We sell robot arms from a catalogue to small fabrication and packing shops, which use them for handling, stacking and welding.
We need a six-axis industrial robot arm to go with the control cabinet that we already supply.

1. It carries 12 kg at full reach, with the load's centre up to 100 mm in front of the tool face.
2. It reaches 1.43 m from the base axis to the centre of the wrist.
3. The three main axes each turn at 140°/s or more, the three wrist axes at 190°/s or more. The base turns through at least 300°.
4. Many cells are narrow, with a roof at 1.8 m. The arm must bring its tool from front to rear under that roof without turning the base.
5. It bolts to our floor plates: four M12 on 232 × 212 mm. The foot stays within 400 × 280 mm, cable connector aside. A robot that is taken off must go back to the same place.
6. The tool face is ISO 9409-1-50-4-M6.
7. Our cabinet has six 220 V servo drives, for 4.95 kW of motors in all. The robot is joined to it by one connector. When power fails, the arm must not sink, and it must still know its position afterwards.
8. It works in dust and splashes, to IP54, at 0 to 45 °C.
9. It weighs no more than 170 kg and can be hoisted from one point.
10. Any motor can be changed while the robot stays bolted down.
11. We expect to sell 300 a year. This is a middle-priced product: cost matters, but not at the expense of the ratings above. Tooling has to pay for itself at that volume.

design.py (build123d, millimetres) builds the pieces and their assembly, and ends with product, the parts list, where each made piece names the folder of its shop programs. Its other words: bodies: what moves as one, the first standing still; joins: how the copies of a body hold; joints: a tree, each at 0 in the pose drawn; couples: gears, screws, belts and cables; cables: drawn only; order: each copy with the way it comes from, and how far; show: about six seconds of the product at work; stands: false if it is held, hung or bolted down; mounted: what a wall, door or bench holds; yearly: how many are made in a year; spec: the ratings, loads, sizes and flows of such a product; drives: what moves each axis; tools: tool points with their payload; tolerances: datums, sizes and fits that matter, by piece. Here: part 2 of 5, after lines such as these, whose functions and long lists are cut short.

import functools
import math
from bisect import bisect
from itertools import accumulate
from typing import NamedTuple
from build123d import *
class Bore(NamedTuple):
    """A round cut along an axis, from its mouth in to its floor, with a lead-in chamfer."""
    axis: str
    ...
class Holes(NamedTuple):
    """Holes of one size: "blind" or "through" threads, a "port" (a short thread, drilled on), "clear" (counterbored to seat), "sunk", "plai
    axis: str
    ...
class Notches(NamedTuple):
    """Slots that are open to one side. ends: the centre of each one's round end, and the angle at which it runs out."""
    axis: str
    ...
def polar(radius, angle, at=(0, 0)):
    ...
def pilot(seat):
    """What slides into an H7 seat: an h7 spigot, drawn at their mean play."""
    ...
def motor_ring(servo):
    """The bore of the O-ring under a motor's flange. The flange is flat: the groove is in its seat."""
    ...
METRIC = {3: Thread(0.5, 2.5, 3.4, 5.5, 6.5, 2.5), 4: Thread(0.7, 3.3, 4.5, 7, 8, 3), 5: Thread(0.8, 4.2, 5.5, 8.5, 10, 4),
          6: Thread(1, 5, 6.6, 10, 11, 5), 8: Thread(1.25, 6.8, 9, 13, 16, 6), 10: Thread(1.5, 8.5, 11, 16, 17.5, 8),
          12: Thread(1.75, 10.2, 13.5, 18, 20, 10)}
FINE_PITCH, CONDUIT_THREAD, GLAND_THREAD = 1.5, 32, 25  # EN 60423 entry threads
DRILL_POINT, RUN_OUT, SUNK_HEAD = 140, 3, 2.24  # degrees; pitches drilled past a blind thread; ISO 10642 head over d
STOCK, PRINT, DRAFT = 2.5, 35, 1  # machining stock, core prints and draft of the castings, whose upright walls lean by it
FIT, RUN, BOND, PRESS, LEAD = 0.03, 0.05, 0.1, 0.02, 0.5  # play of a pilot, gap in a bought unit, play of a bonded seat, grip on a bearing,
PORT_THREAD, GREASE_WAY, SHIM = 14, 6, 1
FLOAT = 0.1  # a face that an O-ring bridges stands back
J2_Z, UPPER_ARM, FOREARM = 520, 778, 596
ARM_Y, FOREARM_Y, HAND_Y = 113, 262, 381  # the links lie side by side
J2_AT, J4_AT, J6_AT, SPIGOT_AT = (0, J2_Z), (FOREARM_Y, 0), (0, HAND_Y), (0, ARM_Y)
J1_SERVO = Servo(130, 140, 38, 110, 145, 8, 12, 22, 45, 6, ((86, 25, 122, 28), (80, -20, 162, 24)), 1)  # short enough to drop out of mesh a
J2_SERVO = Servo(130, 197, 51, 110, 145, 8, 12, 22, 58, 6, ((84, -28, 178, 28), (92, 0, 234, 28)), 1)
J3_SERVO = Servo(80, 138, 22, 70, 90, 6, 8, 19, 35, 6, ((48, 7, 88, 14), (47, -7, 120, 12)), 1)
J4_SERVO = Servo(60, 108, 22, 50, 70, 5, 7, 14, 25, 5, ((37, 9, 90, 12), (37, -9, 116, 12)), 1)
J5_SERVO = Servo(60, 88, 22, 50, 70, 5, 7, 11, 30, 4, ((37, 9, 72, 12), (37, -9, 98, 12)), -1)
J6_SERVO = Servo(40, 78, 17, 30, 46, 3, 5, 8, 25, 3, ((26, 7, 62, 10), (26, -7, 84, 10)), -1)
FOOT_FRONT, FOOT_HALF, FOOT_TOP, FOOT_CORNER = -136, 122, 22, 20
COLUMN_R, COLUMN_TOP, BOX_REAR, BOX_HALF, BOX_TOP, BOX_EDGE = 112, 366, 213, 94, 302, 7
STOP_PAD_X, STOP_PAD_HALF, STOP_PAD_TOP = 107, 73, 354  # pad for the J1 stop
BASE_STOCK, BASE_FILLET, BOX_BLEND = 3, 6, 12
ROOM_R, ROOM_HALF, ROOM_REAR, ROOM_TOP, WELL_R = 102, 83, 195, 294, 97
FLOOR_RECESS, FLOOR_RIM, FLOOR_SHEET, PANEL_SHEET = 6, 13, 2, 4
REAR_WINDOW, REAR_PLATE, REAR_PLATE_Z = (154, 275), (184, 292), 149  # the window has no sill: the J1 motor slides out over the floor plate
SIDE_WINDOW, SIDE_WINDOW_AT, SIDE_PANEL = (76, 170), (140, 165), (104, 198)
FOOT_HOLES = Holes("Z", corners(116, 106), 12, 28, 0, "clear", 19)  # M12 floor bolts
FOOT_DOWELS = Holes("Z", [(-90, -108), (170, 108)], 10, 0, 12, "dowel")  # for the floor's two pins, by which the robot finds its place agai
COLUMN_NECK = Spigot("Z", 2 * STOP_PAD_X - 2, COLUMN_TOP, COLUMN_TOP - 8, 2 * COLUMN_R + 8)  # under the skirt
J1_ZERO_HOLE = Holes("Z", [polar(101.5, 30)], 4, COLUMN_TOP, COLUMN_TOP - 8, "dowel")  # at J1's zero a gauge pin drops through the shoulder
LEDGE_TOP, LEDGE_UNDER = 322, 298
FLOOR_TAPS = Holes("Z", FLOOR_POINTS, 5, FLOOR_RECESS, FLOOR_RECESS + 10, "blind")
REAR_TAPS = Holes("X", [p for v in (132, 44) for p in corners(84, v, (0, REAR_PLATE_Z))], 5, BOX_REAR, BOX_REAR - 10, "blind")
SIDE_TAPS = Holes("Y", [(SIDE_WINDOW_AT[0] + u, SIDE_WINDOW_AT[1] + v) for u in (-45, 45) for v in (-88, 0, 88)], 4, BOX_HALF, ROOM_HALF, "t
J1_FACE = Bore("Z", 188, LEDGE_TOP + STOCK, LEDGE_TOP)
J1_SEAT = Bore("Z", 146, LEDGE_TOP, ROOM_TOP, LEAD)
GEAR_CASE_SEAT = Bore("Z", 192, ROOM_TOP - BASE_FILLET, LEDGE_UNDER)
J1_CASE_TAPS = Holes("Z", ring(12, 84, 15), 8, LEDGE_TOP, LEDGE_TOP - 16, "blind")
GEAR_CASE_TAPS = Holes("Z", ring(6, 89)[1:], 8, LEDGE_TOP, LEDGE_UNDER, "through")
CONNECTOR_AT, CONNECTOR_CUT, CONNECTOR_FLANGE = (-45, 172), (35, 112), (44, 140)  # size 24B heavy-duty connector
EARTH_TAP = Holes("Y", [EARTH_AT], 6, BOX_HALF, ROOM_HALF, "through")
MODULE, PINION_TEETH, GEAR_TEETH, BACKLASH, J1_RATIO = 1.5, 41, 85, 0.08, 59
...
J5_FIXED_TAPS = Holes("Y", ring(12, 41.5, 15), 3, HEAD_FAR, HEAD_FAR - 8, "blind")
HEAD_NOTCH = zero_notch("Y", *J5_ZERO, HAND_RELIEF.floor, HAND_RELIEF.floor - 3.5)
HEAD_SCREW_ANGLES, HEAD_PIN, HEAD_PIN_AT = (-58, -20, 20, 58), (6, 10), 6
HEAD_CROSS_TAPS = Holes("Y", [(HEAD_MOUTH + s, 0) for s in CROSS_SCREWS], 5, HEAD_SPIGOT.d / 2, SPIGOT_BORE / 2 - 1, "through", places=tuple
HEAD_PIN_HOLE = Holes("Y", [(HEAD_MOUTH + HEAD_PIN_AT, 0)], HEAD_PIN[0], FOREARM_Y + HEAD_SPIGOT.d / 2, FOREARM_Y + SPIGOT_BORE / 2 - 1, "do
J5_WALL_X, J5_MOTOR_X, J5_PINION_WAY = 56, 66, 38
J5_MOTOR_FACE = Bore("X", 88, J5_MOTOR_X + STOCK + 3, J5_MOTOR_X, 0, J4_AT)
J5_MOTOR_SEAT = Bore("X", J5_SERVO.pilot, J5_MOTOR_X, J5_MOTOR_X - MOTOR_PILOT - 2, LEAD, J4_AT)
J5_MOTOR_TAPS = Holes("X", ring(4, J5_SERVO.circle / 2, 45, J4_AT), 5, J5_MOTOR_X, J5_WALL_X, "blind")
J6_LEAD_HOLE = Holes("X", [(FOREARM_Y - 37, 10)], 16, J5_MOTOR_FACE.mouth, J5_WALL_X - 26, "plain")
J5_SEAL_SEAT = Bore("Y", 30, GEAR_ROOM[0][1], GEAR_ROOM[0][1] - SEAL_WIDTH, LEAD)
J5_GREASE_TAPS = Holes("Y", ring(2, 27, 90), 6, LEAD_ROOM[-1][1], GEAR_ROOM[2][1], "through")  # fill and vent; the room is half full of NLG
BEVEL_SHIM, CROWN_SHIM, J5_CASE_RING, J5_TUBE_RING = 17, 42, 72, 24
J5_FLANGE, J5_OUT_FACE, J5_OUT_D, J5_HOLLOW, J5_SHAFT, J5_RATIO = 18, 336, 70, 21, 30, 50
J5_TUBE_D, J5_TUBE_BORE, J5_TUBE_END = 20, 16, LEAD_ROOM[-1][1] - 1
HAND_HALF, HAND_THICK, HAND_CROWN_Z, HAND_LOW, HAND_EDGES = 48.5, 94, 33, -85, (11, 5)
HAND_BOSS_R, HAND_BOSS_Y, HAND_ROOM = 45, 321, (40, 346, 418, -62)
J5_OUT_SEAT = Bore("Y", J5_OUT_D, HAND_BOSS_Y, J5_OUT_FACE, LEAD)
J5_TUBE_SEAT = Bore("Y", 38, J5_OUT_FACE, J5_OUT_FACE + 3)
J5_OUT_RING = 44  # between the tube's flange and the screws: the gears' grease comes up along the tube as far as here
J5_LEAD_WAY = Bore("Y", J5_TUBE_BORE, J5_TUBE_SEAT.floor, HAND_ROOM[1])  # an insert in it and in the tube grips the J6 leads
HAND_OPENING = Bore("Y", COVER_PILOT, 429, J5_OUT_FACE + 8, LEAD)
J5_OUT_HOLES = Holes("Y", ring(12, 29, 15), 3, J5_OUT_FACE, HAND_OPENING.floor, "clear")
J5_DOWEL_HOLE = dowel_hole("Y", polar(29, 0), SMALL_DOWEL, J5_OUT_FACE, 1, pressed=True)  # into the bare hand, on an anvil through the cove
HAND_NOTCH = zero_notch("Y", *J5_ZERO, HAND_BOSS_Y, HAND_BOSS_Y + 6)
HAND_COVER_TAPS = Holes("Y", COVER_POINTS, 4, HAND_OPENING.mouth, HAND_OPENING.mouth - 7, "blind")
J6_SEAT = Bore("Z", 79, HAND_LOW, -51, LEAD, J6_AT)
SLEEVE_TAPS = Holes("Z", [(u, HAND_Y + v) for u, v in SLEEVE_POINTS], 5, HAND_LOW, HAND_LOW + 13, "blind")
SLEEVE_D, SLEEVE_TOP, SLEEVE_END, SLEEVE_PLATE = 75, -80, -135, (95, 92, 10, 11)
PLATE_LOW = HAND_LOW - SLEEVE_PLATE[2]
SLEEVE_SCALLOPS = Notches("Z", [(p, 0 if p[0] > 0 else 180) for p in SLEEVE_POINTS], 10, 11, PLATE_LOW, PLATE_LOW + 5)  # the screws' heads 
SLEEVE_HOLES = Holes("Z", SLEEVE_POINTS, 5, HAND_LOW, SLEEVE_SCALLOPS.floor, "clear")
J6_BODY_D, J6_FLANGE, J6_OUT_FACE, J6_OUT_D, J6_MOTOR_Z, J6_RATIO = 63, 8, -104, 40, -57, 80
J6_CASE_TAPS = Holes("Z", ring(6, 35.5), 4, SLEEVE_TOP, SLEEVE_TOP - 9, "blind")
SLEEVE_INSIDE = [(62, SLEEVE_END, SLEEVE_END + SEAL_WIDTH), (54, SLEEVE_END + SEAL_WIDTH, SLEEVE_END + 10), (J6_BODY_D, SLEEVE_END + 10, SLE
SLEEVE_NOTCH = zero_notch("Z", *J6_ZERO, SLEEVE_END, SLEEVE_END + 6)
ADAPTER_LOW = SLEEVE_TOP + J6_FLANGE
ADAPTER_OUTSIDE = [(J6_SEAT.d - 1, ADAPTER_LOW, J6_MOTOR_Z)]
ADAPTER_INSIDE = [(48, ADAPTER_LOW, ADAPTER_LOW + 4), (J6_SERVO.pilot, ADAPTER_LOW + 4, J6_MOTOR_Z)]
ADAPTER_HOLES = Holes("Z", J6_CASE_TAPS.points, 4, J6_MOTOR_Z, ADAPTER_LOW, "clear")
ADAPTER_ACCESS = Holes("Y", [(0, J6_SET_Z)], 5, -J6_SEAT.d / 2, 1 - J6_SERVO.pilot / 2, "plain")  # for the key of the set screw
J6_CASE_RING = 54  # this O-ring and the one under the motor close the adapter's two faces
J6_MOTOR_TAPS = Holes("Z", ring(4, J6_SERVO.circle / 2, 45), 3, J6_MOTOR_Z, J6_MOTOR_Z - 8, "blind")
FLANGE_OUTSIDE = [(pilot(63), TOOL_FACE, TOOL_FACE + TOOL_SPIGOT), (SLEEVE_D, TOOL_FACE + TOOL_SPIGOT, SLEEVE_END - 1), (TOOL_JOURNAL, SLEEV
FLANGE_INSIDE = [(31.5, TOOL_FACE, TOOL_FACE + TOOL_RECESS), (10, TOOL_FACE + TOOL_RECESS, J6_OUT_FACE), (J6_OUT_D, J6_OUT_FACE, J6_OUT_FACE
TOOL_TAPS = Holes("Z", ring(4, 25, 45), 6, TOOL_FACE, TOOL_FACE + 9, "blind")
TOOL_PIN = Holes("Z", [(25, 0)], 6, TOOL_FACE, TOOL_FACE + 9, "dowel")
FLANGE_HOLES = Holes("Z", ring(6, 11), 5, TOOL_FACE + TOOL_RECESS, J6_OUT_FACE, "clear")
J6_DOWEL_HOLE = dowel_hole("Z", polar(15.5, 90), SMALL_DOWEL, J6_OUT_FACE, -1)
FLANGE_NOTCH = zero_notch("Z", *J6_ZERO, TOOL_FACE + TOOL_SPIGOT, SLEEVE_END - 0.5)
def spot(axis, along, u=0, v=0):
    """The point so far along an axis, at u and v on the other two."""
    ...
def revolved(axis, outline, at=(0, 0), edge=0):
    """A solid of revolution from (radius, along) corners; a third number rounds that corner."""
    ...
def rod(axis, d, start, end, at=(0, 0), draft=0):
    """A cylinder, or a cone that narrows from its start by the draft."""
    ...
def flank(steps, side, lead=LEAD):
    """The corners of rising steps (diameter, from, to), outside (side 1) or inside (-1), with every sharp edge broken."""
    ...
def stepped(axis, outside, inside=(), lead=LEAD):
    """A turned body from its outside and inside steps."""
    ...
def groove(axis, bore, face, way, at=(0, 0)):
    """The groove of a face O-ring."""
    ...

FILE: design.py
def hole_outline(holes):
    way, r = math.copysign(1, holes.end - holes.mouth), holes.size / 2
    if holes.kind in ("through", "plain", "dowel"):
        return [(0, holes.mouth), (r, holes.mouth), (r, holes.end), (0, holes.end)]
    size = METRIC[holes.size]
    if holes.kind == "blind":
        core, drilled = size.drill / 2, holes.end + way * RUN_OUT * size.pitch
        return [(0, holes.mouth), (r, holes.mouth), (r, holes.end), (core, holes.end), (core, drilled), (0, drilled + way * core / math.tan(math.radians(DRILL_POINT / 2)))]
    if holes.kind == "port":
        core, tapped = size.drill / 2, holes.mouth + way * PORT_THREAD
        return [(0, holes.mouth), (r, holes.mouth), (r, tapped), (core, tapped), (core, holes.end), (0, holes.end + way * 0.6 * core)]
    r = size.clear / 2
    if holes.kind == "sunk":
        mouth = [(SUNK_HEAD * holes.size / 2, holes.mouth), (r, holes.mouth + way * (SUNK_HEAD * holes.size / 2 - r))]
    elif holes.seat is not None:
        mouth = [(size.counterbore / 2, holes.mouth), (size.counterbore / 2, holes.seat), (r, holes.seat)]
    else:
        mouth = [(r, holes.mouth)]
    return [(0, holes.mouth), *mouth, (r, holes.end), (0, holes.end)]


def machine(*features):
    """Cuts bores, spigots, holes and notches into the part that is being built."""
    for f in features:
        if isinstance(f, Holes):
            add([place * revolved(f.axis, hole_outline(f), p) for place in f.places for p in f.points], mode=Mode.SUBTRACT)
        elif isinstance(f, Notches):
            add([prism(f.axis, slot(at, polar(f.length, angle, at), f.width), f.mouth, f.floor) for at, angle in f.ends], mode=Mode.SUBTRACT)
        elif isinstance(f, Bore):
            r, way = f.d / 2, math.copysign(1, f.floor - f.mouth)
            mouth = [(r + f.lead, f.mouth), (r, f.mouth + way * f.lead)] if f.lead else [(r, f.mouth)]
            add(revolved(f.axis, [(0, f.mouth), *mouth, (r, f.floor), (0, f.floor)], f.at), mode=Mode.SUBTRACT)
        else:
            r, way = f.d / 2, math.copysign(1, f.shoulder - f.end)
            beyond = f.end - way * 4 * STOCK
            add(revolved(f.axis, [(0, beyond), (0, f.end), (r - f.lead, f.end), (r, f.end + way * f.lead), (r, f.shoulder), (f.clear / 2, f.shoulder), (f.clear / 2, beyond)], f.at), mode=Mode.SUBTRACT)


def across(axis, along, at=(0, 0)):
    """The sketch plane across an axis, with u and v as its x and y. Across Y it faces -y."""
    return Plane(spot(axis, along, *at), x_dir=spot(axis, 0, 1, 0), z_dir=spot(axis, -1 if axis == "Y" else 1))


def prism(axis, sketch, start, end, taper=0):
    """A sketch drawn in u and v, extruded along an axis."""
    plane, face, rise = across(axis, start), sketch.faces()[0], Vector(0, 0, abs(end - start))
    solid = Solid.extrude_taper(face, rise, taper) if taper else Solid.extrude(face, rise)
    return solid.transform_shape(plane.reverse_transform) if plane.z_dir.dot(spot(axis, end - start)) > 0 else solid.mirror(Plane.XY).transform_shape(plane.reverse_transform)


def drafted(axis, sketch, parting, half):
    """A sketch extruded both ways from the parting plane, with draft."""
    return prism(axis, sketch, parting, parting + half, DRAFT).fuse(prism(axis, sketch, parting, parting - half, DRAFT))


def oblong(width, height, corner=0, at=(0, 0)):
    with BuildSketch() as sketch:
        with Locations(at):
            RectangleRounded(width, height, corner) if corner else Rectangle(width, height)
    return sketch.sketch


def slot(start, end, width):
    with BuildSketch() as sketch:
        SlotCenterPoint([(a + b) / 2 for a, b in zip(start, end)], end, width)
    return sketch.sketch


def mirrored(half, corner=0):
    """An outline from its corners on the +u side, lowest first."""
    with BuildSketch() as sketch:
        Polygon(*half, *((-u, v) for u, v in half[::-1]), align=None)
        if corner:
            fillet(vertices(), corner)
    return sketch.sketch


def between(u0, u1, v0, v1, corner=0):
    return oblong(u1 - u0, v1 - v0, corner, ((u0 + u1) / 2, (v0 + v1) / 2))


def section(x, y0, y1, z0, z1, n_high, n_low, mid):
    """The outline across X at x: y0 to y1 wide at height mid, z0 to z1 high; n 2 is an ellipse, 6 nearly square. Full halves lean in, for draft."""
    y, half, edges = (y0 + y1) / 2, (y1 - y0) / 2, []
    for high, power in ((z1 - mid, n_high), (z0 - mid, n_low)):
        lean = min(math.tan(math.radians(1.5 * min(2 * (power - 2), 1))) * abs(high), 0.6 * half)
        turns = [k * math.pi / 400 for k in range(401)]
        rise = [abs(math.sin(t)) ** (2 / power) if 0 < k < 400 else 0 for k, t in enumerate(turns)]
        fine = [Vector(x, y + (half - lean * r) * math.copysign(abs(math.cos(t)) ** (2 / power), math.cos(t)), mid + high * r) for t, r in zip(turns, rise)]
        run = [0, *accumulate((b - a).length for a, b in zip(fine, fine[1:]))]
        spots = [(bisect(run, s := run[-1] * k / 12) - 1, s) for k in range(1, 12)]
        points = [fine[0], *(fine[i] + (fine[i + 1] - fine[i]) * ((s - run[i]) / (run[i + 1] - run[i])) for i, s in spots), fine[-1]]
        ways = [Vector(0, -lean, way * high).normalized() * (run[-1] / 12) for way in (1, -1)]
        edges.append(Edge.make_spline(points, ways, parameters=list(range(13)), scale=False))
    return Wire(edges)


def even(rows, count):
    """Rows at even steps, on curves that pass through the given ones and never overshoot them."""
    steps = [math.hypot(b[0] - a[0], max(abs(v - u) for u, v in zip(a[1:5], b[1:5]))) for a, b in zip(rows, rows[1:])]
    rates = [[(v - u) / h for u, v in zip(a, b)] for a, b, h in zip(rows, rows[1:], steps)]
    slopes = [rates[0], *([2 * p * q / (p + q) if p * q > 0 else 0 for p, q in zip(a, b)] for a, b in zip(rates, rates[1:])), rates[-1]]
    out = []
    for i in range(count):
        s, k = i * sum(steps) / (count - 1), 0
        while k < len(steps) - 1 and s > steps[k]:
            s, k = s - steps[k], k + 1
        t, h = s / steps[k], steps[k]
        out.append([(1 + 2 * t) * (1 - t) ** 2 * a + t * (1 - t) ** 2 * h * p + t * t * (3 - 2 * t) * b + t * t * (t - 1) * h * q for a, b, p, q in zip(rows[k], rows[k + 1], slopes[k], slopes[k + 1])])
    return out


def hub_body(rows, way, drum=True):
    """A smooth body up (way 1) or down the upper arm, parted at the arm's mid plane; with drum, its first row is closed round the joint's axis."""
    _, r, near, far, (n_far, n_near) = rows[0]
    end = []
    for f in (0.12, 0.2, 0.3, 0.4, 0.5, 0.6, 0.7, 0.8, 0.87, 0.93, 0.97, 0.99) if drum else ():
        depth = math.sqrt(1 - f * f)
        high, low = ((1 - depth ** n) ** (1 / n) for n in (n_far, n_near))
        end.append((-r * depth, r * f, ARM_Y + (near - ARM_Y) * low, ARM_Y + (far - ARM_Y) * high, (n_far - (n_far - 2.5) * depth ** 2, n_near - (n_near - 2.5) * depth ** 2)))
    plane = Plane((0, 0, 0), x_dir=(0, 0, way), z_dir=(0, 1, 0))
    return Solid.make_loft([plane * section(*row, ARM_Y) for row in even([(s, -w, w, y0, y1, *n) for s, w, y0, y1, n in [*end, *rows]], 26 if drum else 10)])


def neck_body(rows):
    """A smooth body along the forearm, parted at its axis."""
    return Solid.make_loft([Plane((0, 0, 0), x_dir=(1, 0, 0), z_dir=(0, 1, 0)) * section(*row, FOREARM_Y) for row in even([(x, -h, h, near, far, 2, 2) for x, h, near, far in rows], 9)])


def elbow_body(rows):
    return Solid.make_loft([section(*row, 0) for row in even([(x, y0, y1, -h, h, n, n) for x, y0, y1, h, n in rows], 14)])


def gear_outline(teeth):
    """Involute teeth at 20 degrees, one of them on +x."""
    pitch, alpha = MODULE * teeth / 2, math.radians(20)
    base, root, tip = pitch * math.cos(alpha), pitch - 1.25 * MODULE, pitch + MODULE
    involute = lambda r: math.tan(a := math.acos(min(base / r, 1))) - a
    half = lambda r: math.degrees((math.pi * MODULE / 2 - BACKLASH) / 2 / pitch + involute(pitch) - involute(r))
    foot = root + 0.3 * MODULE
    toe = half(foot) + math.degrees(0.3 * MODULE / root)
    edges = []
    for k in range(teeth):
        a, step = 360 * k / teeth, 360 / teeth
        for s in (-1, 1):
            edges.append(Edge.make_line(polar(root, a + s * toe), polar(foot, a + s * half(foot))))
            edges.append(Edge.make_three_point_arc(*(polar(r, a + s * half(r)) for r in (foot, pitch, tip))))
        edges += [Edge.make_line(polar(tip, a - half(tip)), polar(tip, a + half(tip))), Edge.make_line(polar(root, a + toe), polar(root, a + step - toe))]
    return Face(Wire(edges))


def key_section(shaft, key, play=0):
    """The width of a DIN 6885 key, or with play of its keyway, and how far it reaches from the axis."""
    return key + play, shaft / 2 + 0.42 * key + 4 * play


def key_bar(axis, shaft, key, start, end, play=0):
    """A key or keyway on the +u side of a shaft."""
    width, reach = key_section(shaft, key, play)
    return prism(axis, between(0, reach, -width / 2, width / 2), start, end)


# ---------------------------------------------------------------- base
def footprint(grow=0, rear=ROOM_REAR, corner=6):
    """The room in column and box, seen from below."""
    with BuildSketch() as plan:
        Circle(ROOM_R + grow)
        add(between(0, rear, -ROOM_HALF - grow, ROOM_HALF + grow, corner))
        fillet([v for v in plan.vertices() if 0 < v.X < ROOM_R], 26 - grow)
    return plan.sketch


def floor_recess():
    """It runs out at the rear, where the floor plate meets the connector plate."""
    return footprint(FLOOR_RIM, BOX_REAR + FLOOR_RIM, FLOOR_RIM)


@functools.cache
def base_skin():
    low, rear = -BASE_STOCK - 2, BOX_REAR + PRINT
    with BuildPart() as skin:
        add(drafted("Y", between(0, rear + 20, 0, BOX_TOP), 0, BOX_HALF))
        fillet([e for e in skin.edges().filter_by(Axis.X) if e.center().Z > BOX_TOP / 2 and abs(e.center().Y) > 1], BOX_EDGE)
        add(rod("Z", 2 * COLUMN_R, 0, COLUMN_TOP + 20))
        fillet([e for e in skin.edges(Select.NEW) if e.center().Z > 1], BOX_BLEND)
        add(drafted("Y", between(0, STOP_PAD_X + BASE_STOCK + 1, BOX_TOP - 20, STOP_PAD_TOP), 0, STOP_PAD_HALF))
        foot = drafted("Y", between(FOOT_FRONT, rear + 20, low - 20, FOOT_TOP), 0, FOOT_HALF)
        add(foot.fillet(FOOT_CORNER, [e for e in foot.edges() if abs(e.center().Y) > FOOT_HALF - 1 and e.center().X < FOOT_FRONT + 5]))
        fillet([e for e in skin.edges() if FOOT_TOP - 3 < e.bounding_box().min.Z and e.bounding_box().max.Z < FOOT_TOP + 1 and 1 < abs(e.center().Y) < COLUMN_R + 1
                and -COLUMN_R - 1 < e.center().X < rear], BASE_FILLET)
        add(drafted("Y", between(FOOT_FRONT - 20, rear, low, COLUMN_TOP + BASE_STOCK + 2), 0, FOOT_HALF + 5), mode=Mode.INTERSECT)
    return skin.part


@functools.cache
def base_room():
    """The core: room for the J1 drive, the well over the ledge, the two windows and the flat rear face."""
    with BuildPart() as room:
        add(prism("Z", footprint(), -PRINT, ROOM_TOP))
        fillet(room.edges().group_by(Axis.Z)[-1], 4)
        add(revolved("Z", [(0, ROOM_TOP - 9), (J1_SEAT.d / 2 - STOCK, ROOM_TOP - 9), (J1_SEAT.d / 2 - STOCK, J1_FACE.mouth), (WELL_R, J1_FACE.mouth, 2.5), (WELL_R, COLUMN_TOP + PRINT), (0, COLUMN_TOP + PRINT)]))
        add(drafted("Y", between(ROOM_REAR - 20, BOX_REAR + 5, -3 * BASE_STOCK, REAR_WINDOW[1]), 0, REAR_WINDOW[0] / 2))
        add(base_skin().split(Plane.YZ.offset(BOX_REAR)))
        add(prism("Y", oblong(*SIDE_WINDOW, 8, SIDE_WINDOW_AT), ROOM_HALF - 2, BOX_HALF + 20, DRAFT))
    return room.part


def make_base():
    with BuildPart() as base:
        add(base_skin())
        add(base_room(), mode=Mode.SUBTRACT)
        add(prism("Z", between(FOOT_FRONT - 5, BOX_REAR, -FOOT_HALF - 5, FOOT_HALF + 5), 0, COLUMN_TOP), mode=Mode.INTERSECT)
        add(prism("Z", floor_recess(), 0, FLOOR_RECESS), mode=Mode.SUBTRACT)
        add(prism("Z", between(STOP_PAD_X, BOX_REAR, -BOX_HALF, BOX_HALF), STOP_PAD_LOW, COLUMN_TOP), mode=Mode.SUBTRACT)
        machine(COLUMN_NECK, J1_FACE, J1_SEAT, GEAR_CASE_SEAT, FOOT_HOLES, FOOT_DOWELS, J1_ZERO_HOLE, NIPPLE_HOLE)
        machine(FLOOR_TAPS, REAR_TAPS, SIDE_TAPS, J1_CASE_TAPS, GEAR_CASE_TAPS, POST_TAPS, EARTH_TAP)
    return base.part


@functools.cache
def gear_case_skin():
    low, x = CASE_LOW - STOCK, J1_MOTOR_AT[0]
    with BuildPart() as skin:
        add(rod("Z", 2 * CASE_R, low, LEDGE_UNDER + STOCK, draft=DRAFT))
        add(prism("Z", between(0, x + CASE_TAIL, -CASE_TAIL, CASE_TAIL, 14), low, CASE_FLOOR, DRAFT))
        add(revolved("Z", [(0, low), (CASE_DOME_R, low), (CASE_DOME_R - 1, CASE_SPIGOT.shoulder, 6), (0, CASE_SPIGOT.shoulder)], J1_MOTOR_AT))
        add(revolved("Z", [(0, CASE_FLOOR), (CASE_ROOM_R, CASE_FLOOR, 2.5), (CASE_ROOM_R + 1, LEDGE_UNDER + STOCK), (0, LEDGE_UNDER + STOCK)]), mode=Mode.SUBTRACT)
    return skin.part


def gear_case_room():
    """The core: the pinion's pocket."""
    low = CASE_LOW - STOCK
    return revolved("Z", [(0, low - PRINT), (PINION_ROOM_R - 1, low - PRINT), (PINION_ROOM_R, low), (PINION_ROOM_R - 1.3, PINION_TOP + 2), (0, PINION_TOP + 2)], J1_MOTOR_AT)


def make_gear_case():
    with BuildPart() as case:
        add(gear_case_skin())
        add(gear_case_room(), mode=Mode.SUBTRACT)
        split(bisect_by=Plane.XY.offset(CASE_LOW))
        machine(CASE_SPIGOT, J1_BEARING_SEAT, J1_BEARING_MOUTH, J1_MOTOR_SEAT, J1_MOTOR_TAPS, CASE_HOLES, J1_INLET)
        add([groove("Z", CASE_RING, LEDGE_UNDER, -1), groove("Z", motor_ring(J1_SERVO), CASE_LOW, 1, J1_MOTOR_AT)], mode=Mode.SUBTRACT)
    return case.part


# ---------------------------------------------------------------- shoulder
def saddle_outline(low):
    """The saddle on the far side, which carries the J2 buffers on its slopes and the duct in its ridge."""
    ridge, eaves = ((BUFFER_PLACES[0] * Pos(u, 0, BUFFER_SEAT.floor + 2 * STOCK)).position for u in SADDLE_SLOPE)
    return mirrored([(eaves.X, low), (eaves.X, eaves.Z), (ridge.X, ridge.Z)])


def stop_track():
    """The groove in which the J1 stop post runs: the dog stands in it, and a gap in the rim lets the post out."""
    flank = [polar(POST_TIP / 2, J1_STOP + 90, polar(r, J1_STOP)) for r in (WELL_R, RIM_R)]
    with BuildSketch() as dog:
        Polygon(*flank, *((u, -v) for u, v in flank[::-1]), align=None)
        Circle(DOG_R, mode=Mode.SUBTRACT)
    with BuildSketch() as track:
        Circle(TRACK_R[1])
        add(dog.sketch, mode=Mode.SUBTRACT)
        fillet(vertices().group_by(Axis.X)[0], TRACK_CORNER)
        add(between(STOP_R, RIM_R + 2 * TRACK_CORNER, -POST_GAP / 2, POST_GAP / 2, TRACK_CORNER))
        Circle(TRACK_R[0], mode=Mode.SUBTRACT)
    return track.sketch


@functools.cache
def shoulder_skin():
    low = SKIRT_LOW - 4 * STOCK
    with BuildPart() as skin:
        add(revolved("Z", [(0, low), (RIM_R, low), (RIM_R, RIM_TOP, 3), (SKIRT_R, RIM_TOP + 1.5), (SKIRT_R, SKIRT_TOP, 3), (0, SKIRT_TOP)]))
        with BuildSketch(Plane.YZ) as far_side:
            Polygon((DRUM_STEP, DECK_Z), (RIM_R + 5, DECK_Z - DECK_FALL), (RIM_R + 5, J2_Z), (DRUM_STEP, J2_Z), align=None)
            fillet(far_side.vertices().sort_by_distance((DRUM_STEP, DECK_Z))[0], 10)
        extrude(amount=RIM_R + 5, both=True, mode=Mode.SUBTRACT)
        with BuildSketch() as drum:
            with Locations(J2_AT):
                Circle(DRUM_R + 0.5)
            add(between(-DRUM_R - 0.5, DRUM_R + 0.5, SKIRT_TOP - 30, J2_Z))
        face = drum.sketch
        add(prism("Y", face, 0, DRUM_FRONT, DRAFT))
        add(prism("Y", face, 0, DRUM_STEP, DRAFT))
        add(Solid.make_loft([Wire([Edge.make_ellipse(a, b, across("Y", y, J2_AT))]) for y, a, b in even(SCOOP, 16)]), mode=Mode.SUBTRACT)
        add(rod("Y", 2 * DRUM_R - 3, DRUM_STEP - 5, DRUM_BACK, J2_AT, DRAFT))
        add(revolved("Z", [(0, low), (BOLT_PAD[0], low), (BOLT_PAD[0], BOLT_PAD[1] - 4, 5), (0, BOLT_PAD[1])]))
        add([rod("Y", 2 * DUCT_R, 0, DUCT_END + STOCK, (0, DUCT_Z), DRAFT), prism("Y", saddle_outline(low), DRUM_STEP - 4, DUCT_END + STOCK, DRAFT)])
        add(drafted("Y", between(-RIM_R - 9, RIM_R + 9, SKIRT_LOW - 2 * STOCK, J2_Z + DRUM_R + 9), 0, DUCT_END + 2 * STOCK), mode=Mode.INTERSECT)
    return skin.part


@functools.cache
def shoulder_room():
    """The core: the drum's bore, the lead room under it, the J1 throat and the duct to the pipe."""
    front, r = J2_CASE_FACE + STOCK, J2_SEAT.d / 2 - STOCK
    with BuildPart() as room:
        add(prism("Y", between(-LEAD_ROOM_HALF, LEAD_ROOM_HALF, SHOULDER_FLOOR, LEAD_ROOM_TOP, 8), front, DRUM_STEP - 10))
        add(rod("Y", 2 * r + 1, front, DRUM_BACK + 20, J2_AT, DRAFT / 2))
        add(rod("Y", J2_WINDOW.d - 2 * STOCK, front, DRUM_FRONT - PRINT, J2_AT, DRAFT))
        throat = J1_TUBE_D / 2
        add(revolved("Z", [(0, SKIRT_LOW - PRINT), (throat, SKIRT_LOW - PRINT), (throat, DUCT_Z - 12), (throat + 9, SHOULDER_FLOOR + 2), (throat + 9, DUCT_Z + 15, 3), (0, DUCT_Z + 15)]))
        add(rod("Y", DUCT_BORE, 0, DUCT_END + 20, (0, DUCT_Z)))
    return room.part

def make_shoulder():
    with BuildPart() as shoulder:
        add(shoulder_skin())
        add(shoulder_room(), mode=Mode.SUBTRACT)
        split(bisect_by=Plane.XY.offset(SKIRT_LOW))
        split(bisect_by=across("Y", DUCT_END))
        add(prism("Z", stop_track(), SKIRT_LOW, TRACK_TOP), mode=Mode.SUBTRACT)
        machine(SKIRT_RECESS, J1_OUT_SEAT, J1_TUBE_SEAT, J2_SEAT, J2_WINDOW, J2_FLANGE_SEAT, J2_GLAND_FACE, J2_GLAND_TAP, PIPE_SEAT, DRUM_NOTCH)
        machine(J1_OUT_TAPS, J1_DOWEL_HOLE, DECK_ZERO_HOLE, J1_OUTLET_WAY, J1_OUTLET, J2_CASE_HOLES, J2_JACK_TAPS, J2_FLANGE_TAPS, J2_INLET_WAY, PIPE_TAPS)
        add([place * rod("Z", BUFFER_SEAT.d, BUFFER_SEAT.mouth, BUFFER_SEAT.floor, BUFFER_AT) for place in BUFFER_PLACES], mode=Mode.SUBTRACT)
        machine(BUFFER_TAP._replace(places=BUFFER_PLACES))
        add([groove("Z", J1_TUBE_RING, J1_TUBE_SEAT.floor, 1), groove("Y", J2_FLANGE_RING, J2_FLANGE_SEAT.floor, 1, J2_AT),
             groove("Y", J2_WAY_RING, J2_FLANGE_SEAT.floor, 1, *J2_INLET_WAY.points)], mode=Mode.SUBTRACT)
    return shoulder.part


# ---------------------------------------------------------------- upper arm
def pocket(d, floor, out):
    """A cast pocket round the Y axis, with draft and a round foot."""
    return revolved("Y", [(0, floor), (d / 2, floor, 4), (d / 2 + abs(out - floor) * math.tan(math.radians(2 * DRAFT)), out), (0, out)])


def with_spigot(body, spigot, parting):
    """A cast body with the stock of its spigot; the body's two ends and the spigot's get draft."""
    way, box = math.copysign(1, spigot.end - spigot.shoulder), body.bounding_box()
    tip = (box.min if way > 0 else box.max).dot(spot(spigot.axis, 1)) + way * 0.1

    def as_far_as(solid, end):
        along, side = sorted((tip, end + way * (STOCK + 0.5))), (-2 * SPIGOT_D, 2 * SPIGOT_D)
        return solid.intersect(drafted("Y", between(*along, *side) if spigot.axis == "X" else between(*side, *along), parting, SPIGOT_D)).solid()
    stock = rod(spigot.axis, spigot.d + 2 * STOCK, spigot.shoulder - way * 5, spigot.end + way * 2 * STOCK, spigot.at)
    return as_far_as(body, spigot.shoulder).fuse(as_far_as(stock, spigot.end))


@functools.cache
def lower_hub_skin():
    with BuildPart() as skin:
        add(with_spigot(hub_body(LOWER_HUB, 1), LOWER_SPIGOT, ARM_Y))
        add(pocket(HUB_POCKET.d - 2 * STOCK - 2, HUB_POCKET.floor + STOCK, HUB_POCKET.mouth), mode=Mode.SUBTRACT)
    return skin.part


@functools.cache
def lower_hub_room():
    floor, r = HUB_OPENING.floor + STOCK, HUB_OPENING.d / 2 - STOCK
    with BuildPart() as room:
        add(revolved("Y", [(0, floor), (r, floor, 3), (r, HUB_POCKET.floor), (r - 1, HUB_POCKET.floor + PRINT), (0, HUB_POCKET.floor + PRINT)]))
        add(hub_body(LOWER_ROOM, 1, drum=False))
        add(rod("Z", SPIGOT_BORE, LOWER_ROOM[-1][0] - 8, LOWER_SPIGOT.end + PRINT, SPIGOT_AT))
    return room.part


def make_lower_hub():
    with BuildPart() as hub:
        add(lower_hub_skin())
        add(lower_hub_room(), mode=Mode.SUBTRACT)
        machine(LOWER_SPIGOT, DRUM_RELIEF, J2_OUT_SEAT, HUB_POCKET, HUB_OPENING, J2_OUT_HOLES, HUB_COVER_TAPS, LOWER_CROSS_TAPS)
        machine(J2_DOWEL_HOLE, J2_ZERO_HOLE, J2_OUTLET_WAY, J2_OUTLET)
    return hub.part


@functools.cache
def upper_hub_skin():
    with BuildPart() as skin:
        add(with_spigot(hub_body(UPPER_HUB, -1), UPPER_SPIGOT, ARM_Y))
        split(bisect_by=across("Y", J3_POST_Y + STOCK))
        lug = prism("Y", slot(LUG_ROOT, LUG_AT, 2 * LUG_R), LUG_FACE.floor - STOCK, LUG_BACK, DRAFT)
        add(lug.fillet(9, lug.edges().group_by(Axis.Y)[-1]))
        add(pocket(2 * J3_POCKET_R, J3_MOTOR_Y - STOCK + 0.5, 30), mode=Mode.SUBTRACT)
        add(pocket(ELBOW_RELIEF.d - 2 * STOCK - 3, J3_CASE_Y + STOCK, ELBOW_RELIEF.mouth), mode=Mode.SUBTRACT)
        add(pocket(J3_SEAT.d - 2 * STOCK - 2, J3_SEAT.floor + STOCK, J3_CASE_Y + 5), mode=Mode.SUBTRACT)
    return skin.part


def lug_way():
    """Points and directions of the lead way from the socket's room to the conduit outlet."""
    outlet, root = spot("Y", LUG_WAY_Y, *LUG_AT), spot("Y", LUG_WAY_Y, *LUG_ROOT)
    run, bend = (outlet - root).normalized(), LUG_WAY_Y - LUG_TAP.floor + 1
    return [(root - run * 40, run), (outlet - run * bend, run), (outlet - Vector(0, bend, 0), Vector(0, -1, 0))]


@functools.cache
def upper_hub_room():
    (start, run), (turn, _), (out, down) = lug_way()
    path = Wire([Edge.make_line(start, turn), Edge.make_tangent_arc(turn, run, out), Edge.make_line(out, out + down * PRINT)])
    with BuildPart() as room:
        add(revolved("Z", [(0, UPPER_SPIGOT.end - PRINT), (SPIGOT_BORE / 2, UPPER_SPIGOT.end - PRINT), (SPIGOT_BORE / 2, UPPER_MOUTH + 6), (56, UPPER_MOUTH + 16), (56, UPPER_ROOM_TOP, 12), (0, UPPER_ROOM_TOP)], SPIGOT_AT))
        add(prism("X", between(J3_POST_TAPS.end, 2 * J3_POST_Y, UPPER_MOUTH - 1, 0, 5), -SPIGOT_D, SPIGOT_D), mode=Mode.SUBTRACT)  # the wall under the stop post
        add(Solid.sweep(Face(Wire.make_circle(DUCT_BORE / 2, Plane(start, z_dir=run))), path))
    return room.part


def make_upper_hub():
    with BuildPart() as hub:
        add(upper_hub_skin())
        add(upper_hub_room(), mode=Mode.SUBTRACT)
        split(bisect_by=across("Y", J3_POST_Y))
        machine(UPPER_SPIGOT, J3_MOTOR_FACE, J3_MOTOR_SEAT, ELBOW_RELIEF, J3_SEAT, J3_RECESS, J3_SEAL_SEAT, LUG_FACE, LUG_TAP, LUG_TAP_DRILL)
        machine(J3_MOTOR_TAPS, J3_CASE_TAPS, J3_INLET_WAY, J3_INLET, UPPER_CROSS_TAPS, J3_LEAD_HOLE, HUB_NOTCH, LIFT_SEAT, LIFT_TAP, J3_POST_TAPS)
        add([groove("Y", J3_CASE_RING, J3_SEAT.floor, -1), groove("Y", motor_ring(J3_SERVO), J3_MOTOR_Y, 1)], mode=Mode.SUBTRACT)
    return hub.part


# ---------------------------------------------------------------- elbow
def elbow_plan(stock=0):
    """The four machined faces of the housing, seen from above."""
    return between(ELBOW_FRONT - stock, ELBOW_REAR + stock, SHROUD_EDGE - stock, ELBOW_OPENING.mouth + stock)


def j3_dog():
    """Its upright flank has draft, and lies at its size where the post meets it."""
    lean = (J3_POST_R - J3_DOG_FLANK) * math.tan(math.radians(DRAFT))
    block = prism("Z", between(J3_DOG_FLANK - lean, 2 * J3_DOG_R, *J3_DOG_Y), J3_DOG_FLANK, J3_DOG_R, DRAFT)
    return block.intersect(rod("Y", 2 * J3_DOG_R, SHROUD_EDGE, FOREARM_Y)).solid()


@functools.cache
def elbow_skin():
    with BuildPart() as skin:
        add(elbow_body(ELBOW))
        add(revolved("Y", [(0, SHROUD_EDGE - 2 * STOCK), (SHROUD_R, SHROUD_EDGE - 2 * STOCK), (SHROUD_R, SHROUD_BORE.floor + 6, 30), (69, J3_OUT_FACE + 6, 90), (62, FOREARM_Y), (0, FOREARM_Y)]))
        add(rod("Y", 2 * ELBOW_PAD_R, FOREARM_Y + 20, ELBOW_OPENING.mouth + 2 * STOCK))
        add(prism("Z", oblong(*EYE_PAD, 8, EYE_PAD_AT), 50, EYE_PAD_TOP, 5))
        add(j3_dog())
        add(drafted("Z", elbow_plan(ELBOW_STOCK), 0, 100), mode=Mode.INTERSECT)
    return skin.part


@functools.cache
def elbow_room():
    """The core: the motor room with its four openings."""
    window = J3_WINDOW.d / 2 - STOCK
    with BuildPart() as room:
        add(elbow_body(ELBOW_ROOM))
        add(prism("X", oblong(*LID_WINDOW, LID_CORNER, LID_AT), ELBOW_REAR - 20, ELBOW_REAR + PRINT))
        add(stepped("Y", [(SHROUD_BORE.d - 2 * STOCK, SHROUD_EDGE - PRINT, SHROUD_BORE.floor - STOCK), (SHROUD_THROAT.d - 2 * STOCK, SHROUD_BORE.floor - STOCK, SHROUD_THROAT.floor - STOCK),
                          (2 * window, SHROUD_THROAT.floor - STOCK, FOREARM_Y),
                          (ELBOW_OPENING.d - 2 * STOCK, FOREARM_Y, ELBOW_OPENING.mouth + PRINT)], lead=2))
        add(revolved("Y", [(window, J3_OUT_FACE - 5), (50, J3_OUT_FACE - 5), (50, J3_WINDOW.floor, 3), (window, J3_WINDOW.floor)]), mode=Mode.SUBTRACT)
        add(revolved("Y", [(ELBOW_OPENING.d / 2 - STOCK, 350), (ELBOW_PAD_R, 350), (ELBOW_PAD_R, 360), (ELBOW_OPENING.d / 2 - STOCK, 360)]), mode=Mode.SUBTRACT)
        add(Pos(0, FOREARM_Y) * stepped("X", [(J4_SEAT.d - 2 * STOCK, ELBOW_FRONT - PRINT, J4_SEAT.floor - STOCK), (J4_PULLEY_WAY.d - 2 * STOCK, J4_SEAT.floor - STOCK, -60)], lead=2))
        add(rod("X", J4_SHAFT_POCKET[0], PULLEY_X, J4_SHAFT_POCKET[1], J4_MOTOR_AT, 5 * DRAFT))
    return room.part


def make_elbow_housing():
    with BuildPart() as housing:
        add(elbow_skin())
        add(elbow_room(), mode=Mode.SUBTRACT)
        add(prism("Z", elbow_plan(), -100, 100), mode=Mode.INTERSECT)
        machine(SHROUD_BORE, SHROUD_THROAT, J3_OUT_SEAT, J3_WINDOW, ELBOW_OPENING, J4_SEAT, J4_PULLEY_WAY, J4_PILLAR_FACE, SHROUD_NOTCH)
        machine(J3_OUT_HOLES, J3_DOWEL_HOLE, J3_OUTLET, ELBOW_COVER_TAPS, LID_TAPS, BRACKET_TAPS, J4_CASE_TAPS, PILLAR_TAPS, HOLDER_PILLAR_TAPS, EYE_TAP)
        add(groove("Y", J3_OUT_RING, J3_OUT_FACE, 1), mode=Mode.SUBTRACT)
    return housing.part


# ---------------------------------------------------------------- wrist
@functools.cache
def wrist_head_skin():
    near, far = HEAD_NEAR - STOCK, HEAD_FAR + STOCK
    with BuildPart() as skin:
        with BuildSketch():
            with BuildLine():
                Polyline((HEAD_R - 13, far), (0, far), (0, near), (HEAD_FACE_R - 1, near))
                TangentArc((HEAD_R, FOREARM_Y), (HEAD_FACE_R - 1, near), tangent=(-0.12, -1))
                TangentArc((HEAD_R, FOREARM_Y), (HEAD_R - 13, far), tangent=(-0.03, 1))
            make_face()
        revolve(axis=Axis.Y)
        add(with_spigot(neck_body(HEAD_NECK), HEAD_SPIGOT, FOREARM_Y))
        add(rod("Y", 2 * J5_SHROUD_R, HEAD_FAR - 5, HAND_RELIEF.floor + STOCK, draft=DRAFT))
        add(pocket(J5_SHROUD.d - 2 * STOCK - 2, far + 0.5, HAND_RELIEF.mouth), mode=Mode.SUBTRACT)
    return skin.part


@functools.cache
def wrist_head_room():
    neck, top, way = LEAD_ROOM[0][0], GEAR_ROOM[-1][1], J5_PINION_WAY / 2
    seat = J5_SEAT.d / 2 - STOCK
    with BuildPart() as room:
        add(revolved("Y", [(0, HEAD_NEAR - PRINT), (neck - 1, HEAD_NEAR - PRINT), *LEAD_ROOM, *GEAR_ROOM, (seat, top), (seat - 1, HEAD_FAR + PRINT), (0, HEAD_FAR + PRINT)]))
        split(bisect_by=Plane.YZ.offset(J5_WALL_X), keep=Keep.BOTTOM)
        floor = J5_MOTOR_X + STOCK
        add(revolved("X", [(0, 40), (way, 40), (way, floor), (SPIGOT_BORE / 2, floor, 3), (SPIGOT_BORE / 2, HEAD_SPIGOT.end + PRINT), (0, HEAD_SPIGOT.end + PRINT)], J4_AT))
    return room.part


def make_wrist_head():
    with BuildPart() as head:
        add(wrist_head_skin())
        add(wrist_head_room(), mode=Mode.SUBTRACT)
        machine(HEAD_FACE, HEAD_SPIGOT, HEAD_OPENING, HAND_RELIEF, J5_SHROUD, J5_SEAT, J5_SEAL_SEAT, J5_MOTOR_FACE, J5_MOTOR_SEAT, HEAD_NOTCH)
        machine(HEAD_COVER_TAPS, J5_FIXED_TAPS, HEAD_CROSS_TAPS, HEAD_PIN_HOLE, J5_MOTOR_TAPS, J6_LEAD_HOLE, J5_GREASE_TAPS)
        add(groove("X", motor_ring(J5_SERVO), J5_MOTOR_X, -1, J4_AT), mode=Mode.SUBTRACT)
    return head.part


def arch(half, low):
    """The hand's outline seen along J5."""
    with BuildSketch() as outline:
        with Locations((0, HAND_CROWN_Z)):
            Circle(half)
        add(between(-half, half, low, HAND_CROWN_Z))
    return outline.sketch


@functools.cache
def hand_skin():
    low = HAND_LOW - STOCK - 1
    with BuildPart() as skin:
        add(drafted("Y", arch(HAND_HALF, low), HAND_Y, HAND_THICK / 2))
        for side, radius in zip((0, -1), HAND_EDGES):
            fillet([e for e in skin.edges().group_by(Axis.Y)[side] if e.center().Z > low + 5], radius)
        add(rod("Y", 2 * HAND_BOSS_R + 1, HAND_ROOM[1], HAND_BOSS_Y - STOCK, draft=DRAFT))
        add(rod("Y", COVER_D + 1, HAND_ROOM[2], HAND_OPENING.mouth + STOCK, draft=DRAFT))
        add(pocket(J5_OUT_D - 2 * STOCK - 1, J5_OUT_FACE - STOCK, HAND_BOSS_Y - STOCK), mode=Mode.SUBTRACT)
    return skin.part


@functools.cache
def hand_room():
    half, near, far, low = HAND_ROOM
    with BuildPart() as room:
        add(prism("Y", arch(half, low), near, far))
        fillet(room.edges(), 4)
        add(rod("Y", HAND_OPENING.d - 2 * STOCK, far - 5, HAND_OPENING.mouth + PRINT, draft=DRAFT))
        add(rod("Z", J6_SEAT.d - 2 * STOCK - 6, HAND_LOW - PRINT, low + 6, J6_AT))
    return room.part


def make_hand():
    with BuildPart() as hand:
        add(hand_skin())
        add(hand_room(), mode=Mode.SUBTRACT)
        add(prism("Z", between(-60, 60, HAND_BOSS_Y, HAND_OPENING.mouth), HAND_LOW, 100), mode=Mode.INTERSECT)
        machine(J5_OUT_SEAT, J5_TUBE_SEAT, J5_LEAD_WAY, HAND_OPENING, J6_SEAT, J5_OUT_HOLES, J5_DOWEL_HOLE, HAND_COVER_TAPS, SLEEVE_TAPS, HAND_NOTCH)
        add([groove("Y", J5_TUBE_RING, J5_TUBE_SEAT.floor, 1), groove("Y", J5_OUT_RING, J5_OUT_FACE, 1)], mode=Mode.SUBTRACT)
    return hand.part


# ---------------------------------------------------------------- turned pieces
def turned(axis, outside, inside, *features):
    with BuildPart() as piece:
        add(stepped(axis, outside, inside))
        machine(*features)
    return piece.part


def set_screw_tap(along, outer, inner, axis="X", side=1):
    """A radial M4 thread across a hub, from its outside to its bore."""
    return Holes(axis, [(0, along) if axis == "X" else (along, 0)], 4, side * outer, side * inner, "through")


PINION_SET_TAP = set_screw_tap(PINION_SET_Z, PINION_HUB / 2, J1_SERVO.shaft / 2 - 1, side=-1)
PINION_OUTSIDE = [(PINION_HUB, PINION_LOW, GEAR_LOW - 1), (MODULE * (PINION_TEETH + 2), GEAR_LOW - 1, PINION_TOP)]
PINION_INSIDE = [(J1_SERVO.shaft, PINION_LOW, PINION_TOP)]
GEAR_OUTSIDE = [(J1_BEARING[0] + PRESS, J1_BEARING_Z, J1_BEARING_Z + J1_BEARING[2]), (54, J1_BEARING_Z + J1_BEARING[2], GEAR_LOW), (MODULE * (GEAR_TEETH + 2), GEAR_LOW, GEAR_HIGH)]
GEAR_INSIDE = [(GEAR_BORE, J1_BEARING_Z, SUN_FACE), (SUN_D, SUN_FACE, GEAR_HIGH)]
KEY_PLAY = 0.06


def make_j1_pinion():
    with BuildPart() as pinion:
        add(stepped("Z", PINION_OUTSIDE, PINION_INSIDE))
        add(prism("Z", gear_outline(PINION_TEETH), PINION_LOW, PINION_TOP), mode=Mode.INTERSECT)
        add(key_bar("Z", J1_SERVO.shaft, J1_SERVO.key, PINION_LOW, PINION_TOP, KEY_PLAY), mode=Mode.SUBTRACT)
        machine(PINION_SET_TAP)
    return pinion.part


def make_centre_gear():
    with BuildPart() as gear:
        add(stepped("Z", GEAR_OUTSIDE, GEAR_INSIDE))
        add(prism("Z", gear_outline(GEAR_TEETH), J1_BEARING_Z, GEAR_HIGH), mode=Mode.INTERSECT)
        machine(GEAR_HOLES)
    return gear.part


# cable tubes keep the leads off what turns; each flange is trapped in a recess
J1_TUBE_TOP, J5_TUBE_TOP = J1_TUBE_SEAT.floor - FLOAT, J5_TUBE_SEAT.floor - FLOAT  # the O-ring on the flange seals it and takes it round
J1_TUBE = [(J1_TUBE_D, J1_TUBE_LOW, J1_OUT_TOP), (J1_TUBE_SEAT.d - 0.1, J1_OUT_TOP, J1_TUBE_TOP)], [(J1_TUBE_BORE, J1_TUBE_LOW, J1_TUBE_TOP)]
J4_TUBE = [(J4_TUBE_SEAT[0] - 0.1, J4_TUBE_SEAT[1], J4_OUT_PILOT[1]), (J4_TUBE_D, J4_OUT_PILOT[1], J4_TUBE_END)], [(J4_TUBE_BORE, J4_TUBE_SEAT[1], J4_TUBE_END)]
J5_TUBE = [(J5_TUBE_D, J5_TUBE_END, J5_OUT_FACE), (J5_TUBE_SEAT.d - 0.1, J5_OUT_FACE, J5_TUBE_TOP)], [(J5_TUBE_BORE, J5_TUBE_END, J5_TUBE_TOP)]


def make_j1_cable_tube():
    return turned("Z", *J1_TUBE)


def make_j4_cable_tube():
    return turned("X", *J4_TUBE)


def make_j5_cable_tube():
    return turned("Y", *J5_TUBE)

def make_j2_motor_flange():
    with BuildPart() as flange:
        add(stepped("Y", J2_FLANGE_OUTSIDE, J2_FLANGE_INSIDE))
        machine(J2_MOTOR_TAPS, J2_FLANGE_HOLES, J2_INLET)
        add(groove("Y", motor_ring(J2_SERVO), J2_MOTOR_Y, 1), mode=Mode.SUBTRACT)
    return flange.part


def make_j1_motor_sleeve():
    with BuildPart() as sleeve:
        with BuildSketch():
            Circle(MOTOR_SLEEVE_D / 2)
            Circle(MOTOR_SLEEVE_D / 2 - MOTOR_SLEEVE_WALL, mode=Mode.SUBTRACT)
        extrude(amount=MOTOR_SLEEVE_LENGTH)
    return sleeve.part


def make_hub_cover():
    return turned("Y", HUB_COVER_OUTSIDE, HUB_COVER_INSIDE, HUB_COVER_HOLES)


def make_round_cover():
    return turned("Z", COVER_OUTSIDE, (), COVER_NOTCHES, COVER_HOLES)


def make_elbow_cover():
    return turned("Z", ELBOW_COVER_OUTSIDE, (), ELBOW_COVER_HOLES)


def make_j6_adapter():
    with BuildPart() as adapter:
        add(stepped("Z", ADAPTER_OUTSIDE, ADAPTER_INSIDE))
        machine(ADAPTER_HOLES, J6_MOTOR_TAPS, ADAPTER_ACCESS)
        add([groove("Z", J6_CASE_RING, ADAPTER_LOW, 1), groove("Z", motor_ring(J6_SERVO), J6_MOTOR_Z, -1)], mode=Mode.SUBTRACT)
    return adapter.part


def make_tool_flange():
    return turned("Z", FLANGE_OUTSIDE, FLANGE_INSIDE, TOOL_TAPS, TOOL_PIN, FLANGE_HOLES, J6_DOWEL_HOLE, FLANGE_NOTCH)


SLEEVE_OUTSIDE = [(SLEEVE_D, SLEEVE_END, PLATE_LOW), (128, PLATE_LOW, HAND_LOW), (pilot(J6_SEAT.d), HAND_LOW, SLEEVE_TOP)]
SLEEVE_OUTLINE = oblong(*SLEEVE_PLATE[:2], SLEEVE_PLATE[3])


def make_j6_sleeve():
    with BuildPart() as sleeve:
        add(stepped("Z", SLEEVE_OUTSIDE, SLEEVE_INSIDE))
        add(prism("Z", SLEEVE_OUTLINE, SLEEVE_END, SLEEVE_TOP), mode=Mode.INTERSECT)
        machine(SLEEVE_SCALLOPS, SLEEVE_HOLES, J6_CASE_TAPS, SLEEVE_NOTCH)
    return sleeve.part


ARM_TUBE_LENGTH = UPPER_ARM + UPPER_MOUTH - LOWER_MOUTH
FOREARM_TUBE_LENGTH = FOREARM + COLLAR_MOUTH - HEAD_MOUTH


def tube_end():
    """The outlines of a tube's end, from its face: the edge outside, and the socket for a spigot."""
    socket, depth = (SPIGOT_D + BOND) / 2, SPIGOT_LENGTH + 2
    return [(TUBE_D / 2 - LEAD, 0), (TUBE_D / 2, LEAD)], [(socket + LEAD, 0), (socket, LEAD), (socket, depth), (TUBE_D / 2 - TUBE_WALL, depth + 2)]


# countersunk holes on the far side, and the notch for the wrist head's pin
ARM_TUBE_HOLES = Holes("Y", [(0, z) for s in CROSS_SCREWS for z in (s, ARM_TUBE_LENGTH - s)], 5, TUBE_D / 2, SPIGOT_D / 2 - 2, "sunk")
FOREARM_TUBE_HOLES = ARM_TUBE_HOLES._replace(points=[(0, FOREARM_TUBE_LENGTH - s) for s in CROSS_SCREWS])
HEAD_SCREW_HOLES = ARM_TUBE_HOLES._replace(points=[(0, s) for s in CROSS_SCREWS], places=tuple(Rot(0, 0, a) for a in HEAD_SCREW_ANGLES))
HEAD_PIN_NOTCH = Notches("Y", [((0, HEAD_PIN_AT + 1), -90)], HEAD_PIN[0] + RUN, 10, TUBE_D / 2, SPIGOT_D / 2 - 1)
HATCH_FLOOR = 0.7 * TUBE_D / 2


def link_tube(length):
    outside, inside = ([*end, *((r, length - z) for r, z in end[::-1])] for end in tube_end())
    return revolved("Z", outside + inside[::-1])


def make_arm_tube():
    with BuildPart() as tube:
        add(link_tube(ARM_TUBE_LENGTH))
        machine(ARM_TUBE_HOLES)
    return tube.part


def make_forearm_tube():
    with BuildPart() as tube:
        add(link_tube(FOREARM_TUBE_LENGTH))
        add(prism("Y", oblong(*HATCH, HATCH_CORNER, (0, HATCH_Z)), TUBE_D / 2, HATCH_FLOOR), mode=Mode.SUBTRACT)
        machine(FOREARM_TUBE_HOLES, HEAD_SCREW_HOLES, HEAD_PIN_NOTCH, HATCH_TAPS, WRIST_CLIP_TAP)
    return tube.part


COLLAR_OUTLINE = [(68.5, COLLAR_MOUTH, 5), (70, -173, 30), (63, -145, 70), (66, COLLAR_REAR - LEAD), (66 - LEAD, COLLAR_REAR)]


def make_collar():
    with BuildPart() as collar:
        add(revolved("X", COLLAR_OUTLINE + flank(COLLAR_INSIDE, -1)[::-1]))
        machine(COLLAR_HOLES, COLLAR_ZERO_HOLE)
    return collar.part


def make_forearm_hub():
    return turned("X", FOREARM_HUB_OUTSIDE, FOREARM_HUB_INSIDE, J4_OUT_HOLES, J4_DOWEL_HOLE, FOREARM_CROSS_TAPS, J4_ZERO_HOLE)


def pulley_d(teeth):
    return teeth * BELT_PITCH / math.pi - 2 * PITCH_LINE


PULLEY_END = PULLEY_X + PULLEY_FACE
LARGE_PULLEY = [(56, PULLEY_X - PULLEY_HUB, PULLEY_X), (pulley_d(LARGE_TEETH) + TOPPING, PULLEY_X, PULLEY_END)], [(J4_SHAFT, PULLEY_X - PULLEY_HUB, PULLEY_END)]
SMALL_PULLEY = [(pulley_d(SMALL_TEETH) + TOPPING, PULLEY_X, PULLEY_END), (36, PULLEY_END, PULLEY_END + PULLEY_HUB)], [(J4_SERVO.shaft, PULLEY_X, PULLEY_END + PULLEY_HUB)]
LARGE_SET_TAP = set_screw_tap(PULLEY_X - PULLEY_HUB / 2, LARGE_PULLEY[0][0][0] / 2, J4_SHAFT / 2 - 1, "Y", -1)
SMALL_SET_TAP = set_screw_tap(PULLEY_END + PULLEY_HUB / 2, SMALL_PULLEY[0][1][0] / 2, J4_SERVO.shaft / 2 - 1, "Y", -1)
LARGE_KEY = 4


def pulley_pitch(teeth):
    """One pitch of a pulley's rim, clockwise round a groove on +u: the first point, then the end and the radius of each arc (negative where it is hollow)."""
    rim = pulley_d(teeth) / 2
    root, tip = rim - TOOTH_DEPTH + GAP_R, rim - TIP_R
    angle = math.degrees(math.acos((root ** 2 + tip ** 2 - (GAP_R + TIP_R) ** 2) / (2 * root * tip)))
    u, v = ((GAP_R * a + TIP_R * b) / (GAP_R + TIP_R) for a, b in zip(polar(tip, angle), (root, 0)))
    return polar(rim, angle), [((u, v), TIP_R), ((root - GAP_R, 0), -GAP_R), ((u, -v), -GAP_R), (polar(rim, -angle), TIP_R), (polar(rim, angle - 360 / teeth), rim)]


def pulley(steps, teeth, key, tap):
    """A 5M pulley whose hub is its one flange."""
    start, arcs = pulley_pitch(teeth)
    with BuildLine() as pitch:
        for end, radius in arcs:
            RadiusArc(start, end, radius)
            start = end
    rim = Face(Wire([edge.rotate(Axis.Z, 360 * (k + 0.5) / teeth) for k in range(teeth) for edge in pitch.edges()]))
    with BuildPart() as wheel:
        add(stepped("X", *steps, lead=PULLEY_EDGE))
        add(prism("X", oblong(teeth * BELT_PITCH, teeth * BELT_PITCH) - rim, PULLEY_X, PULLEY_END), mode=Mode.SUBTRACT)
        add(key_bar("X", steps[1][0][0], key, *steps[1][0][1:], KEY_PLAY), mode=Mode.SUBTRACT)
        machine(tap)
    return wheel.part


def make_large_pulley():
    return pulley(LARGE_PULLEY, LARGE_TEETH, LARGE_KEY, LARGE_SET_TAP)


def make_small_pulley():
    return pulley(SMALL_PULLEY, SMALL_TEETH, J4_SERVO.key, SMALL_SET_TAP)


PIPE_START = PIPE_SEAT.floor + 1


def make_cable_pipe():  # takes the leads to the J2 axis, where they only twist
    with BuildPart() as pipe:
        with BuildLine(Plane.YZ):
            Line((PIPE_START, 0), (PIPE_BEND, 0))
            ThreePointArc((PIPE_BEND, 0), (PIPE_BEND + PIPE_R, PIPE_R), (PIPE_BEND, 2 * PIPE_R))
            Line((PIPE_BEND, 2 * PIPE_R), (PIPE_END, 2 * PIPE_R))
        with BuildSketch(across("Y", PIPE_START)):
            Circle(PIPE_D / 2)
            Circle(PIPE_D / 2 - PIPE_WALL, mode=Mode.SUBTRACT)
        sweep()
    return pipe.part


# ---------------------------------------------------------------- sheet pieces
def pierced(outline, *holes):
    """A flat outline with round holes, given as (points, diameter)."""
    with BuildSketch() as flat:
        add(outline)
        for points, d in holes:
            with Locations(*points):
                Circle(d / 2, mode=Mode.SUBTRACT)
    return flat.sketch


def clearance(holes):
    return holes.points, METRIC[holes.size].clear


def plate(axis, flat, start, thickness, *features):
    with BuildPart() as sheet:
        add(prism(axis, flat, start, start + thickness))
        machine(*features)
    return sheet.part


def floor_plate_flat():
    return pierced(footprint(FLOOR_RIM - 0.6, BOX_REAR - 0.6, 2), clearance(FLOOR_TAPS))


def connector_plate_flat():
    return pierced(oblong(*REAR_PLATE, 6, (0, REAR_PLATE_Z)), clearance(REAR_TAPS)) - oblong(*CONNECTOR_CUT, 2, CONNECTOR_AT)


def battery_panel_flat():
    return pierced(oblong(*SIDE_PANEL, 5, SIDE_WINDOW_AT), clearance(SIDE_TAPS))


def elbow_lid_flat():
    outline = oblong(*(s + 2 * LID_RIM for s in LID_WINDOW), LID_CORNER + LID_RIM, LID_AT)
    return pierced(outline, clearance(LID_TAPS), clearance(BRACKET_TAPS), ([J4_AT], CONDUIT_HOLE))


def j4_motor_plate_flat():
    (near, _), *_, (far, arm) = PILLAR_POINTS
    side = J4_SERVO.frame + 4
    with BuildSketch() as flat:
        add(between(near - 9, far + 9, -arm - FORK_ARM / 2, arm + FORK_ARM / 2))
        add(between(0, J4_MOTOR_AT[0] - side / 2, FORK_ARM / 2 - arm, arm - FORK_ARM / 2), mode=Mode.SUBTRACT)
        add(oblong(side, side, 0, J4_MOTOR_AT))
        fillet(vertices(), 5)
        with Locations(J4_MOTOR_AT):
            Circle(J4_SERVO.pilot / 2 + 0.15, mode=Mode.SUBTRACT)
        with Locations(*PILLAR_POINTS):
            SlotCenterToCenter(2 * BELT_SLIDE, METRIC[5].clear, mode=Mode.SUBTRACT)
    return flat.sketch


def lead_holder_flat():
    with BuildSketch() as flat:
        add(between(HOLDER_PILLAR_TAPS.points[0][0], FOREARM_Y, -HOLDER_ARM / 2, HOLDER_ARM / 2))
        add(slot(*HOLDER_PILLAR_TAPS.points, HOLDER_ARM))
        with Locations(J4_AT):
            Circle(HOLDER_BOSS / 2)
        fillet([v for v in vertices() if abs(v.Y) < HOLDER_ARM], 3)
    return pierced(flat.sketch, clearance(HOLDER_PILLAR_TAPS), ([J4_AT], GLAND_THREAD + 0.5))


def stop_post_flat():
    half, low, high = POST_FOOT[0] / 2, POST_FOOT_Z - POST_FOOT[1] / 2, POST_FOOT_Z + POST_FOOT[1] / 2
    with BuildSketch() as flat:
        add(mirrored([(half, low), (half, high), (POST_NECK / 2, high), (POST_NECK / 2, high + 2 * POST_ROOT), (POST_TIP / 2, COLUMN_NECK.shoulder), (POST_TIP / 2, POST_TOP)]))
        fillet([v for v in vertices() if v.Y < high + 1], POST_ROOT)
        fillet(vertices().group_by(Axis.Y)[-1], 1.5)
    return flat.sketch
